Hand-over after the visit to the patch-panel builder

The customer wires racks with factory-made cords and has no time to strip and terminate cable at the panel. They need a Category 5e keystone inline coupler: an RJ45 socket at each end, joined pin to pin, snapped into the panel from behind. They want 500,000 a year.

**Panel (fixed)**
- The front window is 14.7 mm wide and 16.4 high. Openings are 18 mm apart at the closest.
- Behind the window are two catch edges, 19.3 mm apart and 1.6 thick, with their front faces 8.1 behind the panel's front. The lower one is level with the window's lower edge. The sides of the opening stay 14.7 apart and end 9.7 behind the panel's front.
- The panel is hollow above and below the coupler from 5 mm behind its front.
- Cable trays limit the coupler to 35 mm overall length.

**Use**
- One finger frees it with less than 30 N, without a tool and with its neighbours in place.
- A 50 N pull on either cord must not free the plug or the coupler.
- A plug goes in with 20 N at most.
- Sockets follow IEC 60603-7. Plug blades lie 5.89 to 6.15 mm above the plug's underside. Each contact presses with at least 0.98 N on the lowest latched plug, for 750 matings.

**Electrical**
- With both plugs in, at 100 MHz: NEXT at least 43 dB and FEXT at least 35.1 dB between all pairs.
- Power over Ethernet: 1.5 A a path, 57 V in service, 1,000 V withstand.

**Other needs**
- Indoor use, -10 to 60 °C. Housing and insulators to UL 94 V-0.
- A flat area of at least 10 x 10 mm for a marking that changes from customer to customer.

We are a connector maker with automatic lines. There is no labour for threading single wires or driving screws.

The designer's answer:

**Where the forces go**

Four cases load the body: a 20 N push and a 50 N pull, at either port. Pushing the front plug or pulling the rear cord drives the coupler backward, out of the panel. The other two drive it forward. So I need stops on both sides of the 1.6 mm catch edges, and the backward stop has to be releasable.

The worst case for the release is the rear pull. The cord acts near the plug's middle, about 7.1 mm above the underside. With one stop under the body and one on top, moments about the lower one give 50 x 7.8 / 20.5 = 19 N on the upper. I design for 21 N there and 31 N below.

**Getting pin 1 to pin 1**

Two sockets back to back, the same way up, put pin 1 on opposite sides. I could turn the rear socket upside down and run eight strips straight through. But the strips would then lie side by side for most of 30 mm, with nothing to cancel the crosstalk between them, and Category 5e depends on that.

A circuit board lets the tracks cross and lets me add coupling of the opposite sign. I choose FR4, 0.8 mm thick, 11.9 wide and 26.6 long, with two copper layers. The innermost tail rows of the two ports are 14.8 mm apart, which is the space for crossing and compensation. This sets the body at 30 mm, inside the 35 allowed.

**Contacts that don't lean on their solder**

Each contact is a phosphor bronze strip, 0.35 x 0.45 mm. Its tail goes up through the board, its leg runs toward the mouth, and it folds back into a spring sloping inward at 20.5 degrees. The tip rests in a comb slot. The free spring stands 3.5 degrees steeper, so every tip is preloaded and all eight start level.

The fold is the hard spot. At 1.65 N on a lever of 5.4 mm, a 0.65 mm wide fold sees 1.65 x 5.4 / 0.0133 = 670 MPa. At 0.45 wide the same force would give 970 MPa. So the strip is 0.65 wide round the nose and spring temper throughout, which leaves 0.37 between neighbours.

If the contacts were only soldered, each plug would work the joints. I mould a holder of glass-filled PBT round each row of eight legs, and the plastic takes the bending. Tails alternate between two rows 2.1 apart. In a single row at 1.02 pitch, 0.75 mm holes would leave 0.27 mm between them, with no room for solder pads.

The springs push the board upward. It bears on steps in the roof, with 0.3 to 0.4 mm of overlap on each side.

**Splitting the body**

The insert is larger than the port, so the housing must open. An upright lengthwise split would run through both ports, and any closing error would go straight into their 11.9 mm width. I split across the middle instead, so each port is formed whole in one piece.

Each half has a mouth with ledges for the plug, a wall that stops it 7.9 mm in, and two shoulders 1.8 mm in that hold its tab. A plug measuring 5.89 from catch to front has 0.2 mm of play. Each shoulder takes 25 N; on its side root alone, about 1.0 x 1.8 mm, that is 14 MPa in shear.

Snap hooks between the halves would need space that walls of 1.05 to 1.25 mm don't offer. I weld the seam ultrasonically all round. A tongue on each side wall of the rear half enters between two ribs in the front half, with 0.05 mm clearance above and below, and lines the halves up. The weld closes them by 0.2 mm, and small ribs on the end walls crush against the board's ends and take out its play.

**Holding the panel**

A fixed hook under the front half catches the lower edge, 8.1 mm behind the face. Two side ribs stand 9.8 behind it, leaving 1.7 for the 1.6 mm edge. The ribs are 1.1 proud: they overlap a 14.7 opening by about 1 mm a side, and the 16.8 total clears the 18 mm pitch. They span 4.2 to 11.8 mm in height, so the cord's line of pull falls within them.

On top is a cantilever latch with a 0.8 mm barb. It could grow from either half. On the front half its root would have to move about 2 mm toward the barb, cutting a 7 mm arm to 5, and bending stress for a given travel rises roughly with the inverse square. So it rises from the rear half just behind the seam and reaches forward over the front half. The gap beneath it then opens toward the seam and needs no slide.

The latch's back is 19.4 mm up at the barb, and the drafted underside lies 0.07 lower at the hook than at the face, so a 19.3 opening keeps the latch bent by about 0.15 and the coupler doesn't rattle. Freeing it takes 0.95 mm at the barb. At 1.25 the tip lands on the front half's roof, which protects the root. I estimate that arm and post together give about 0.1 mm at the barb per newton on the tip, so full travel takes about 13 N. Where the arm leaves its root radius it is 1.25 thick and sees 13 x 9.15 / 2.63 = 45 MPa; I estimate a peak of 55 in the radius.

ABS yields at about 40 to 45 MPa, so it loses. Flame-retardant polycarbonate, at roughly 60, is less than a tenth above my estimate, which doesn't show that it holds. The root's stress must be worked out before the housing moulds are cut; if it is too high, a step on the roof must stop the tip sooner.

**Making half a million**

- **Housings:** injection moulded, with cores along the plug's axis. The outside has 0.5 degrees of draft. The port has only the standard's 0.25 and is true to size at the plug's stop; the halves cling more to its cores, so these are polished lengthwise. Slides free the hook, the ribs and the back of the barb. Comb teeth are only 0.37 thick, so I keep them 1.1 high and point them; the points also gather a spring that arrives 0.2 mm off its place.
- **Contacts:** progressive die, gold over nickel, with an inside bend radius of 0.7, two thicknesses.
- **Holders:** moulded round contacts still on their lead frame, with the springs straight. The springs are folded afterwards.
- **Board:** drilled, etched and routed in panels.
- **Marking:** a die-cut PET label, 12.6 x 12.0, on the rear half's roof. Print can change without touching a mould.

Nothing is bought except stock, solder and adhesive. The front face also has two 1.0 x 2.4 mm slots above the port.

**Assembly**

1. Mould the holders, cut off the rows and fold the springs.
2. Set both holders on the board and solder sixteen tails.
3. Slide this insert into the front half from the seam side, each front tip into its slot.
4. Push on the rear half and weld.
5. Test continuity and withstand voltage, gauge the ports and apply the label.

No wire is threaded and no screw driven.

**Check against the brief**

- **Length 35 mm:** met, 30.0 before the weld and 29.8 after.
- **Window and pitch:** met. The nose is 14.57 wide for 14.7 and 16.17 high for 16.4 at the ribs, and the ribs are 16.8 overall for 18.
- **Catch edges:** met, 1.7 mm of space for 1.6.
- **Hollow from 5 mm:** no clearance is left. The latch's tip, drawn at 5.3, comes to 5.3 - 0.2 (weld) - 0.1 (play) = 5.0, so it must be shortened.
- **Release under 30 N:** to be tested. Full travel takes about 13 N at the tip, but a finger behind the panel's edge presses nearer the root and needs more. How much is still to be worked out; above 30 N the arm must be thinner. The root works close to yield, so repeated release is to be tested.
- **50 N on a cord:** the shoulders hold, with 14 MPa against about 0.58 x 60 = 35 in shear. For the coupler, I estimate that 21 N sinks the barb by up to 0.5 of the 0.95 mm that would free it. To be tested.
- **Plug force 20 N:** to be tested.
- **IEC 60603-7 sockets:** met in the draft, the rest to be gauged. The port is 11.9 x 6.8 at the plug's stop and has the standard's 0.25 degrees, which widens it by 2 x 7.9 x tan 0.25° = 0.07 mm at the face. The outside's 0.5 degrees would miss the standard and widen it by 0.14.
- **Contact force 0.98 N:** missed at the worst stack. I estimate 1.0 N on the lowest blade, but 0.85 if that blade is also the bluntest and furthest back, or if the holder sits 0.08 high, and about 0.70 if both happen. Before the contact tooling is released, the free spring must stand steeper, by an angle still to be worked out, until the worst stack also gives 0.98 N. That puts about 0.28 N more on every blade, and a holder 0.08 low adds another 0.15, so on the highest plug the fold sees 2.08 x 5.4 / 0.0133 = 845 MPa; the strip's temper, and if need be a stronger alloy than phosphor bronze, must be chosen to bear it. First samples are gauged and the free angle trimmed.
- **750 matings:** to be tested.
- **NEXT and FEXT:** to be tested on first boards, then trimmed in the copper.
- **1.5 A:** a long contact is about 12.6 mm of 0.158 mm² strip from blade to solder, or 11 milliohms, so 1.5² x 0.011 = 0.025 W. Temperature rise is to be tested.
- **57 V and 1,000 V withstand:** to be tested; the noses are 0.37 apart.
- **-10 to 60 °C:** to be tested, latch and label included.
- **V-0:** met by FR4. Housings and holders need grades listed V-0 at the thickness used, down to 1.05 mm in the housing walls and about 0.4 at the lip of the port's ramp and in the comb.
- **Marking area:** met, 12.6 x 12.0 for 10 x 10.
- **500,000 a year:** not shown; mould cavities and cycle times are to be worked out.

The model doesn't have the steeper free spring yet, nor a strip chosen to bear it, nor the shorter latch tip, nor the board's copper: crossings, compensation and track widths must be laid out before first boards are made.

Two weak spots remain in the springs. On the highest plug they seat at about 12.5 degrees, flatter than the customary 13, and the steeper free spring will flatten them a little more. And a six-position telephone plug can bend the outer two permanently. Both stay open. The fold must move up or inward until the highest plug leaves 13 degrees. The outer springs must be made to survive the telephone plug, or the customer asked whether it can be ruled out.

design.py (build123d, millimetres) builds the pieces and their assembly, and ends with product, the parts list, where each made piece names the folder of its shop programs. Its other words: joins: how the copies of a body hold; flexible: thin and springy; stops: copies that meet at the end of a range; order: each copy with the way it comes from, and how far; show: about six seconds of the product at work; stands: false if it is held, hung or bolted down; mounted: what a wall, door or bench holds; part_of: the larger machine; limbs: a latch, tab or flap that bends as part of its piece; yearly: how many are made in a year; spec: the ratings, loads, sizes and flows of such a product; tools: tool points with their payload.

FILE: design.py
"""Category 5e keystone inline coupler: two RJ45 ports joined pin to pin by a circuit board."""
from math import cos, radians, tan

from build123d import *


# Depths run inward from a port's face, heights up from the face's lower edge; y = 0 is the middle of the seam.
# Body: keystone face, 14.5 wide half way along the drafted nose, so that it passes an opening of 14.7
WIDTH, HEIGHT, LENGTH = 14.4, 16.0, 30.0
CORNER_R, EDGE_R, END_WALL, SEAM, DRAFT = 0.5, 0.25, 1.4, 0.5, 0.5
HALF = (LENGTH - SEAM) / 2
ICON_W, ICON_H, ICON_SPAN, ICON_Z = 1.0, 2.4, 10.7, 13.2

# Port: RJ45 jack, IEC 60603-7, true to size at the plug's stop; the standard has less draft than the outside
PORT_W, PORT_H, NOTCH_W, TAB_W, PORT_DRAFT = 11.9, 6.8, 6.3, 4.06, 0.25
LEDGE_Z, LEDGE_T, SHOULDER_Z, FLOOR_Z, RAMP_H = 3.7, 1.3, 2.3, 1.1, 0.65
PORT_TOP = LEDGE_Z + PORT_H
SHOULDER_DEPTH, STOP_DEPTH = 1.8, 7.9  # a latched plug, 5.89 from its catch to its front, has 0.2 of play
POCKET_DEPTH, POCKET_TOP = 10.3, 7.2  # room for the plug's nose, up to the middle of the port
PINS, PITCH = 8, 1.02
PIN_X = [(n - (PINS - 1) / 2) * PITCH for n in range(PINS)]
CROSS_WALL, COMB_SLOT = 1.2, 0.65
COMB_H = 1.1  # teeth no higher than the tips need, so that they fill
FUNNEL_W, FUNNEL_H = 0.9, 0.35  # the teeth are pointed: they gather a spring that comes 0.2 off its place
RAIL_T, RAIL_GAP = 1.2, 8.4  # rails over the port: they guide the plug below and the holder above
ROOM_W, ROOM_FLOOR, ROOM_R, TAIL_ROOM_W, ROOF_Z, PLAY = 12.2, 1.25, 0.3, 11.1, 14.95, 0.1  # room for the insert

# Joint of the halves: on each side wall a tongue between two ribs, and an ultrasonic weld all round
LAP, LAP_GAP, LAP_T, LAP_Z, LAP_LEAD = 1.5, 9.8, 1.1, 9.85, 0.25
DIRECTOR_W, DIRECTOR_H, DIRECTOR_FLANK, DIRECTOR_INSET, LAND_INSET = 0.5, 0.3, 35, 0.45, 0.3
COLLAPSE = 0.2  # the halves stand as they do before the weld, which melts the director and closes them by this much
CRUSH_W, CRUSH_H, CRUSH_SPAN = 1.0, 0.3, 6.0  # ribs on the end walls: the closing halves crush them on the board's ends

# Keystone mounting, for catch edges 19.3 apart: the panel's edge lies between CATCH_DEPTH and RIB_DEPTH
CATCH_DEPTH, RIB_DEPTH = 8.1, 9.8
BARB_DEPTH, PAD_DEPTH = CATCH_DEPTH + COLLAPSE, RIB_DEPTH + COLLAPSE  # the weld brings them in line with hook and ribs
RIB_T, RIB_H, RIB_PROUD, RIB_R, RIB_EDGE_R = 1.5, 7.6, 1.2, 0.9, 0.7
LATCH_Z, LATCH_TOP = 17.85, 19.4  # its underside at the root, its back at the barb
LATCH_T, POST_T, LATCH_RISE, LATCH_TIP, LATCH_R, HEEL_R = 1.15, 1.45, 0.1, 5.3, 0.8, 0.4
LATCH_ROOT_W, LATCH_TIP_W = 10.2, 9.2
BARB_H, BARB_LAND = 0.8, 0.4
TIP_LAND = 0.5
PAD_W, PAD_L, PAD_H = 2.8, 0.9, 0.3
LATCH_TRAVEL = 11  # degrees, until its tip lies on the roof: the barb is free after 0.95 and sinks by 1.25
HOOK_W, HOOK_H, HOOK_L, HOOK_LAND = 8.0, 1.3, 2.2, 0.8

# Contacts: a latched plug's blade, 5.89 to 6.15 over the ledges, lifts each by 0.2 to 0.5 against 1.0 to 1.65 N
STRIP_T, CONTACT_W, BEND_R = 0.35, 0.45, 0.7
NOSE_W, NECK_DEPTH, NECK_L = 0.65, 4.4, 0.6  # wider round the nose, where the bending is greatest; 0.37 between neighbours
NOSE_DEPTH, LEG_Z, TIP_DEPTH = 2.2, 12.85, 8.7
SPRING_ANGLE, PRELOAD, SPRING_TRAVEL = 20.5, 3.5, 5.5  # degrees; a free spring stands steeper by PRELOAD
SHORT_TAIL, LONG_TAIL, TAIL_TOP = 5.5, 7.6, 14.65
TAIL_DEPTHS = [SHORT_TAIL, LONG_TAIL] * (PINS // 2)
NOSE_R = BEND_R + STRIP_T / 2
APEX_DEPTH = NOSE_DEPTH + NOSE_R - NOSE_R / tan(radians(SPRING_ANGLE / 2))  # where leg and spring would meet
TIP_Z = LEG_Z - (TIP_DEPTH - APEX_DEPTH) * tan(radians(SPRING_ANGLE))
SLOT_Z = TIP_Z - STRIP_T / 2 * cos(radians(SPRING_ANGLE))  # the tips bear on the ends of the comb's slots

# Board and contact holders; the springs press the board up against the steps in the roof
BOARD_W, BOARD_T, BOARD_Z, BOARD_CORNER, TAIL_HOLE = 11.9, 0.8, 13.4, 1.8, 0.75
BOARD_L = LENGTH - 2 * (END_WALL + CRUSH_H)
HOLDER_W, HOLDER_L, HOLDER_LEAD = 12.15, 4.2, 0.5  # 0.05 a side from the walls
HOLDER_T = BOARD_Z - PORT_TOP - RAIL_T - PLAY

LABEL_W, LABEL_L, LABEL_T, LABEL_R, LABEL_MARGIN = 12.6, 12.0, 0.1, 1.2, 0.8

SLOPE = tan(radians(DRAFT))
LIFT = HOOK_H  # the hook's crest is the lowest point
ENDS = [Rot(0, 0, 0), Rot(0, 0, 180)]  # the rear port repeats the front one
UP = (Align.CENTER, Align.MIN)


def y_at(depth):
    """The y of a depth behind the front face."""
    return depth - LENGTH / 2


def across(depth):
    """The sketch plane at that depth, looking inward."""
    return Plane((0, y_at(depth), 0), x_dir=(-1, 0, 0), z_dir=(0, 1, 0))


def drafted(section, start, end, angle, neutral=None):
    """The section drawn from one depth to another, true to size at neutral or start; a positive angle narrows it inward."""
    with BuildPart() as prism:
        with BuildSketch(across(start)):
            add(section)
        extrude(amount=end - start)
        draft(prism.faces().filter_by(Axis.Y, reverse=True), across(neutral or start), angle)
    return prism.part


def steps(*rows):
    """A section of centred rectangles, each (width, lower edge, upper edge)."""
    with BuildSketch() as section:
        for width, low, high in rows:
            with Locations((0, low)):
                Rectangle(width, high - low, align=UP)
    return section.sketch


def outline(depth, inset=0.0):
    """The body's section at that depth, smaller by inset on every side."""
    grow = depth * SLOPE - inset
    with BuildSketch() as section, Locations((0, HEIGHT / 2)):
        RectangleRounded(WIDTH + 2 * grow, HEIGHT + 2 * grow, max(CORNER_R + grow, EDGE_R))
    return section.sketch


def port_room():
    """The plug's room with its stepped notch, cored from the face; the cross wall stops the plug."""
    notch = steps((NOTCH_W, SHOULDER_Z, POCKET_TOP), (TAB_W, FLOOR_Z, POCKET_TOP))
    with BuildPart() as room:
        add(drafted(steps((PORT_W, LEDGE_Z, PORT_TOP)), 0, STOP_DEPTH, PORT_DRAFT, neutral=STOP_DEPTH))
        add(drafted(notch, 0, POCKET_DEPTH, PORT_DRAFT, neutral=STOP_DEPTH))
    return room.part


def side_ribs(span, heights):
    """The sections of the joint's ribs on both side walls, one pair at each height."""
    return (steps(*[(span, z - LAP_T / 2, z + LAP_T / 2) for z in heights]) - steps((LAP_GAP, 0, HEIGHT))).faces()


def inner_room(rib_heights):
    """The insert's room, the comb's slots and the hollows under the ledges, cored from the seam."""
    end, under, over, ridge = HALF + SEAM, LEDGE_Z - LEDGE_T, PORT_TOP + RAIL_T, SLOT_Z + COMB_H
    with BuildSketch() as section:
        add(steps((ROOM_W, ROOM_FLOOR, BOARD_Z + BOARD_T), (TAIL_ROOM_W, ROOM_FLOOR, ROOF_Z)))
        fillet(section.vertices().group_by(Axis.Y)[0], ROOM_R)
    round_port = steps((WIDTH, under, over)) - steps((RAIL_GAP, ridge, HEIGHT))
    round_pocket = steps((NOTCH_W + 2 * CROSS_WALL, under, POCKET_TOP), (WIDTH, POCKET_TOP, POCKET_TOP + CROSS_WALL))
    with BuildPart() as room:
        add(drafted(section.sketch, END_WALL, end, -DRAFT))
        add(drafted(steps((WIDTH, 0, LEDGE_Z)), END_WALL, SHOULDER_DEPTH, DRAFT), mode=Mode.SUBTRACT)
        add(drafted(round_port, END_WALL, STOP_DEPTH + CROSS_WALL, DRAFT), mode=Mode.SUBTRACT)
        add(drafted(round_pocket, END_WALL, POCKET_DEPTH + CROSS_WALL, DRAFT), mode=Mode.SUBTRACT)
        add([drafted(rib, END_WALL, end, DRAFT, neutral=HALF) for rib in side_ribs(WIDTH, rib_heights)], mode=Mode.SUBTRACT)
        with BuildSketch(across(STOP_DEPTH)), Locations([(x, 0) for x in PIN_X]):
            half = [(COMB_SLOT / 2, SLOT_Z), (COMB_SLOT / 2, ridge - FUNNEL_H), (FUNNEL_W / 2, ridge)]
            Polygon(*half, *[(-x, z) for x, z in half[::-1]], align=None)
        extrude(amount=CROSS_WALL)
        with BuildSketch(Plane.XY.offset(BOARD_Z)), Locations((0, y_at(END_WALL))), GridLocations(CRUSH_SPAN, 0, 2, 1):
            Polygon((-CRUSH_W / 2, 0), (CRUSH_W / 2, 0), (0, CRUSH_H), align=None)
        extrude(amount=HEIGHT - BOARD_Z, mode=Mode.SUBTRACT)
    return room.part


def half_shell(room):
    """What both halves share: the body with its port, ledges, catch shoulders and comb."""
    with BuildPart() as shell:
        add(drafted(outline(0), 0, HALF, -DRAFT))
        add(port_room(), mode=Mode.SUBTRACT)
        face = shell.faces().sort_by(Axis.Y)[0]
        chamfer(face.inner_wires()[0].edges().sort_by(Axis.Z)[0], RAMP_H, SHOULDER_DEPTH, reference=face)  # ramp for the plug's tab
        face = shell.faces().sort_by(Axis.Y)[0]
        fillet(face.outer_wire().edges() + face.inner_wires()[0].edges().sort_by(Axis.Z)[1:], EDGE_R)
        add(room, mode=Mode.SUBTRACT)
    return shell.part


def front_room():
    return inner_room([LAP_Z + side * (LAP_T + PLAY / 2) for side in (-1, 1)])


def rear_room():
    return inner_room([LAP_Z])


def make_front_housing():
    catch = y_at(CATCH_DEPTH)
    with BuildPart() as housing:
        add(half_shell(front_room()))
        with BuildSketch(across(0)), Locations((0, ICON_Z)), GridLocations(ICON_SPAN, 0, 2, 1):
            Rectangle(ICON_W, ICON_H)
        extrude(amount=END_WALL, mode=Mode.SUBTRACT)
        with BuildSketch(across(RIB_DEPTH)), Locations((0, HEIGHT / 2)):  # stop ribs
            RectangleRounded(WIDTH + 2 * RIB_PROUD, RIB_H, RIB_R)
            Rectangle(WIDTH, RIB_H, mode=Mode.SUBTRACT)
        extrude(amount=RIB_T)
        backs = housing.edges(Select.LAST).group_by(Axis.Y)[-1]
        fillet([edge for edge in backs if abs(edge.center().X) > (WIDTH + RIB_PROUD) / 2], RIB_EDGE_R)
        with BuildSketch(Plane.YZ):  # fixed hook
            Polygon((catch - HOOK_L, 0), (catch - HOOK_LAND, -HOOK_H), (catch, -HOOK_H), (catch, 0), align=None)
        extrude(amount=HOOK_W / 2, both=True)
    return housing.part


def latch():
    """The cantilever with its ramped barb, and the pad that stands behind the panel's edge."""
    root, heel, catch, tip = SEAM / 2, SEAM / 2 + POST_T, y_at(BARB_DEPTH), y_at(LATCH_TIP)
    tip_z, crest = LATCH_Z + LATCH_RISE, LATCH_TOP + BARB_H
    with BuildPart() as arm:
        with BuildSketch(Plane.YZ) as side:
            Polygon((root, HEIGHT), (heel, HEIGHT), (heel, LATCH_Z + LATCH_T), (catch, LATCH_TOP), (catch, crest),
                    (catch - BARB_LAND, crest), (tip, tip_z + TIP_LAND), (tip, tip_z), (root, LATCH_Z), align=None)
            fillet(side.vertices().sort_by_distance((heel, LATCH_Z + LATCH_T, 0))[0], LATCH_R + LATCH_T)
            fillet(side.vertices().sort_by_distance((root, LATCH_Z, 0))[0], LATCH_R)
        extrude(amount=LATCH_ROOT_W / 2, both=True)
        with BuildSketch():  # it narrows toward the tip
            Polygon((0, tip), (LATCH_TIP_W / 2, tip), (LATCH_ROOT_W / 2, root), (LATCH_ROOT_W / 2, heel), (0, heel), align=None)
            mirror(about=Plane.YZ)
        extrude(amount=crest, mode=Mode.INTERSECT)
        with BuildSketch(Plane.XY.offset(LATCH_TOP + PAD_H)), Locations((0, y_at(PAD_DEPTH))):
            Rectangle(PAD_W, PAD_L, align=UP)
        extrude(amount=-LATCH_T)
    return arm.part


def make_rear_housing():
    land, room = HALF + SEAM - DIRECTOR_H, rear_room()
    with BuildPart() as half:
        add(half_shell(room))
        with BuildSketch(across(HALF)):  # land at the bottom of the seam
            add(outline(HALF, LAND_INSET))
        extrude(amount=land - HALF)
        add(room, mode=Mode.SUBTRACT)
        ridge = outline(HALF, DIRECTOR_INSET) - outline(HALF, DIRECTOR_INSET + DIRECTOR_W)
        add(drafted(ridge, land, HALF + SEAM, DIRECTOR_FLANK))  # energy director, before the weld melts it
        tongues = side_ribs(ROOM_W + 2 * (HALF - END_WALL) * SLOPE - PLAY, [LAP_Z])
        add([drafted(tongue, HALF, HALF + SEAM + LAP, DRAFT) for tongue in tongues])
        chamfer(half.edges().group_by(Axis.Y)[-1], LAP_LEAD)
    with BuildPart() as housing:
        add(ENDS[1] * half.part)
        add(latch())
        fillet(housing.edges().filter_by(Axis.X).sort_by_distance((0, SEAM / 2 + POST_T, HEIGHT))[0], HEEL_R)
    return housing.part


def contact(tail_depth):
    """Tail, leg, nose and spring of one strip; the origin lies at the height of the leg, over the front of the nose."""
    tail, neck = tail_depth - NOSE_DEPTH, NECK_DEPTH - NOSE_DEPTH
    with BuildPart() as strip:
        with BuildSketch(Plane.YZ):
            with BuildLine():
                FilletPolyline((tail, TAIL_TOP - LEG_Z), (tail, 0), (APEX_DEPTH - NOSE_DEPTH, 0), (TIP_DEPTH - NOSE_DEPTH, TIP_Z - LEG_Z), radius=NOSE_R)
            trace(line_width=STRIP_T)
        extrude(amount=NOSE_W / 2, both=True)
        with BuildSketch():  # leg and spring narrow behind the nose
            Polygon((0, -STRIP_T), (NOSE_W / 2, -STRIP_T), (NOSE_W / 2, neck - NECK_L), (CONTACT_W / 2, neck),
                    (CONTACT_W / 2, TIP_DEPTH), (0, TIP_DEPTH), align=None)
            mirror(about=Plane.YZ)
        extrude(amount=TAIL_TOP - SLOT_Z, both=True, mode=Mode.INTERSECT)
    return strip.part


def make_short_contact():
    return contact(SHORT_TAIL)


def make_long_contact():
    return contact(LONG_TAIL)


def contact_row():
    """The eight contacts of a port, as they lie in their holder."""
    return [Pos(x, NOSE_DEPTH - NECK_DEPTH, LEG_Z - BOARD_Z) * contact(tail) for x, tail in zip(PIN_X, TAIL_DEPTHS)]


def make_contact_holder():
    """Moulded round the legs of eight contacts. The origin lies on the front edge of its top, which is against the board."""
    with BuildPart() as holder:
        with BuildSketch() as plan:
            Rectangle(HOLDER_W, HOLDER_L, align=UP)
            chamfer(plan.vertices().group_by(Axis.Y)[0], HOLDER_LEAD)
        extrude(amount=-HOLDER_T)
        add(contact_row(), mode=Mode.SUBTRACT)
    return holder.part


def make_board():
    with BuildPart() as board:
        with BuildSketch() as plan:
            Rectangle(BOARD_W, BOARD_L)
            chamfer(plan.vertices(), BOARD_CORNER)
            with Locations(ENDS), Locations([(x, y_at(tail)) for x, tail in zip(PIN_X, TAIL_DEPTHS)]):
                Circle(TAIL_HOLE / 2, mode=Mode.SUBTRACT)
        extrude(amount=BOARD_T)
    return board.part


def make_label():
    with BuildPart() as label:
        with BuildSketch():
            RectangleRounded(LABEL_W, LABEL_L, LABEL_R)
        extrude(amount=LABEL_T)
    return label.part


if __name__ == "__main__":
    body = Pos(0, 0, LIFT)
    label_depth = LABEL_MARGIN + LABEL_L / 2
    holder, short, long = make_contact_holder(), make_short_contact(), make_long_contact()
    assembly = Compound(children=[
        body * make_front_housing(),  # Front housing-1
        body * make_rear_housing(),  # Rear housing-1
        body * Pos(0, 0, BOARD_Z) * make_board(),  # Board-1
        *[body * end * Pos(0, y_at(NECK_DEPTH), BOARD_Z) * holder for end in ENDS],  # Contact holder
        *[body * end * Pos(x, y_at(NOSE_DEPTH), LEG_Z) * short for end in ENDS for x in PIN_X[0::2]],  # Short contact
        *[body * end * Pos(x, y_at(NOSE_DEPTH), LEG_Z) * long for end in ENDS for x in PIN_X[1::2]],  # Long contact
        body * Location((0, -y_at(label_depth), HEIGHT + label_depth * SLOPE), (-DRAFT, 0, 0)) * make_label(),  # Label-1
    ])

# The contacts of each port, pin 1 to 8, and the springs that a plug lifts
FRONT, REAR = ([f"{kind} contact-{n}" for n in numbers for kind in ("Short", "Long")] for numbers in ((1, 2, 3, 4), (5, 6, 7, 8)))
SPRINGS = [{"name": f"{port} spring {pin}", "of": name, "box": [[-1, -1, TIP_Z - LEG_Z - 1], [1, TIP_DEPTH, -NOSE_R]],
            "at": [0, way * y_at(NOSE_DEPTH), LIFT + LEG_Z - NOSE_R], "axis": [way, 0, 0], "range": [0, SPRING_TRAVEL]}
           for port, names, way in (("front", FRONT, 1), ("rear", REAR, -1)) for pin, name in enumerate(names, 1)]

product = {
    "name": "Category 5e keystone inline coupler",
    "yearly": 500000,
    "pieces": {
        "Front housing": {"folder": "front_housing", "material": "PC V0", "finish": "white plastic"},
        "Rear housing": {"folder": "rear_housing", "material": "PC V0", "finish": "white plastic"},
        "Board": {"folder": "board", "material": "FR4", "finish": "green plastic"},
        "Contact holder": {"folder": "contact_holder", "material": "PBT-GF30 V0", "finish": "black plastic"},
        "Short contact": {"folder": "short_contact", "material": "phosphor bronze", "finish": "gold", "flexible": True},
        "Long contact": {"folder": "long_contact", "material": "phosphor bronze", "finish": "gold", "flexible": True},
        "Label": {"folder": "label", "material": "PET", "finish": "white plastic"},
    },
    "joins": [
        ["Rear housing-1", "Front housing-1", "weld"],  # ultrasonic
        ["Label-1", "Rear housing-1", "glue"],  # its own adhesive back
        *[[f"Contact holder-{n}", name, "overmould"] for n, names in ((1, FRONT), (2, REAR)) for name in names],
        *[[name, "Board-1", "solder"] for name in FRONT + REAR],
    ],
    "limbs": [
        {"name": "latch", "of": "Rear housing-1",
         "box": [[-LATCH_ROOT_W, y_at(LATCH_TIP) - 1, LATCH_Z - 0.1], [LATCH_ROOT_W, -LATCH_R, LATCH_TOP + 1]],
         "at": [0, 0, LIFT + LATCH_Z + LATCH_T / 2], "axis": [1, 0, 0], "range": [0, LATCH_TRAVEL]},
        *SPRINGS,
    ],
    "stops": [{"joint": "latch", "at": LATCH_TRAVEL, "between": ["latch", "Front housing-1"]}],  # on the roof
    "order": [  # each holder is moulded round its row of contacts, and comes to the board as one block
        {"group": "insert", "steps": [
            {"group": "front block", "steps": [{"put": FRONT}, {"put": ["Contact holder-1"], "from": [0, 1, 0], "travel": 8}]},
            {"group": "rear block", "steps": [{"put": REAR}, {"put": ["Contact holder-2"], "from": [0, -1, 0], "travel": 8}]},
            {"put": ["Board-1"]},
            {"put": ["@front block"], "from": [0, 0, -1], "travel": 6},
            {"put": ["@rear block"], "from": [0, 0, -1], "travel": 6}]},
        {"put": ["Front housing-1"]},
        {"put": ["@insert"], "from": [0, 1, 0], "travel": 16},
        {"put": ["Rear housing-1"], "from": [0, 1, 0], "travel": 25},
        {"put": ["Label-1"], "from": [0, 0, 1], "travel": 6},
    ],
    "show": [
        {"move": {"latch": LATCH_TRAVEL}, "seconds": 1.2}, {"move": {"latch": 0}, "seconds": 0.4},
        *[{"move": {spring["name"]: lift for spring in SPRINGS}, "seconds": 1} for lift in (SPRING_TRAVEL, 0)],
        {"move": {"latch": LATCH_TRAVEL}, "seconds": 1.2}, {"move": {"latch": 0}, "seconds": 1.2},
    ],
    "stands": False,
    "mounted": ["Front housing-1"],  # by nose, hook and ribs; the panel also bears on the rear half's barb
    "part_of": "keystone patch panel",

    "spec": {
        "size": [LENGTH, None, None],  # before the weld
        "grams": 5,
        "mates": [["Front housing-1", "keystone jack"], ["Front housing-1", "RJ45 jack"], ["Rear housing-1", "RJ45 jack"]],
        # With the latch down it is first tilted off its hook, then pulled
        "swap": {"pull": [0, 1, 0], "grip": "Rear housing-1", "release": "latch", "tools": False},
        "amps": {"Short contact-1": 1.5, "Long contact-1": 1.5},  # the rating of all sixteen
        "loads": [  # either plug is pushed home with 20 N and pulls on its two shoulders with 50 N; each is put on one side of one port
            {"on": "Front housing-1", "newtons": 20, "way": [0, 1, 0], "at": [(NOTCH_W + PORT_W) / 4, y_at(STOP_DEPTH), LIFT + POCKET_TOP]},
            {"on": "Rear housing-1", "newtons": 50, "way": [0, 1, 0], "at": [(NOTCH_W + TAB_W) / 4, -y_at(SHOULDER_DEPTH), LIFT + (ROOM_FLOOR + SHOULDER_Z) / 2]},
            {"on": "Rear housing-1", "newtons": 21, "way": [0, -1, 0], "at": [0, y_at(BARB_DEPTH), LIFT + LATCH_TOP + BARB_H / 2]}],  # the barb's share of that pull
    },
}
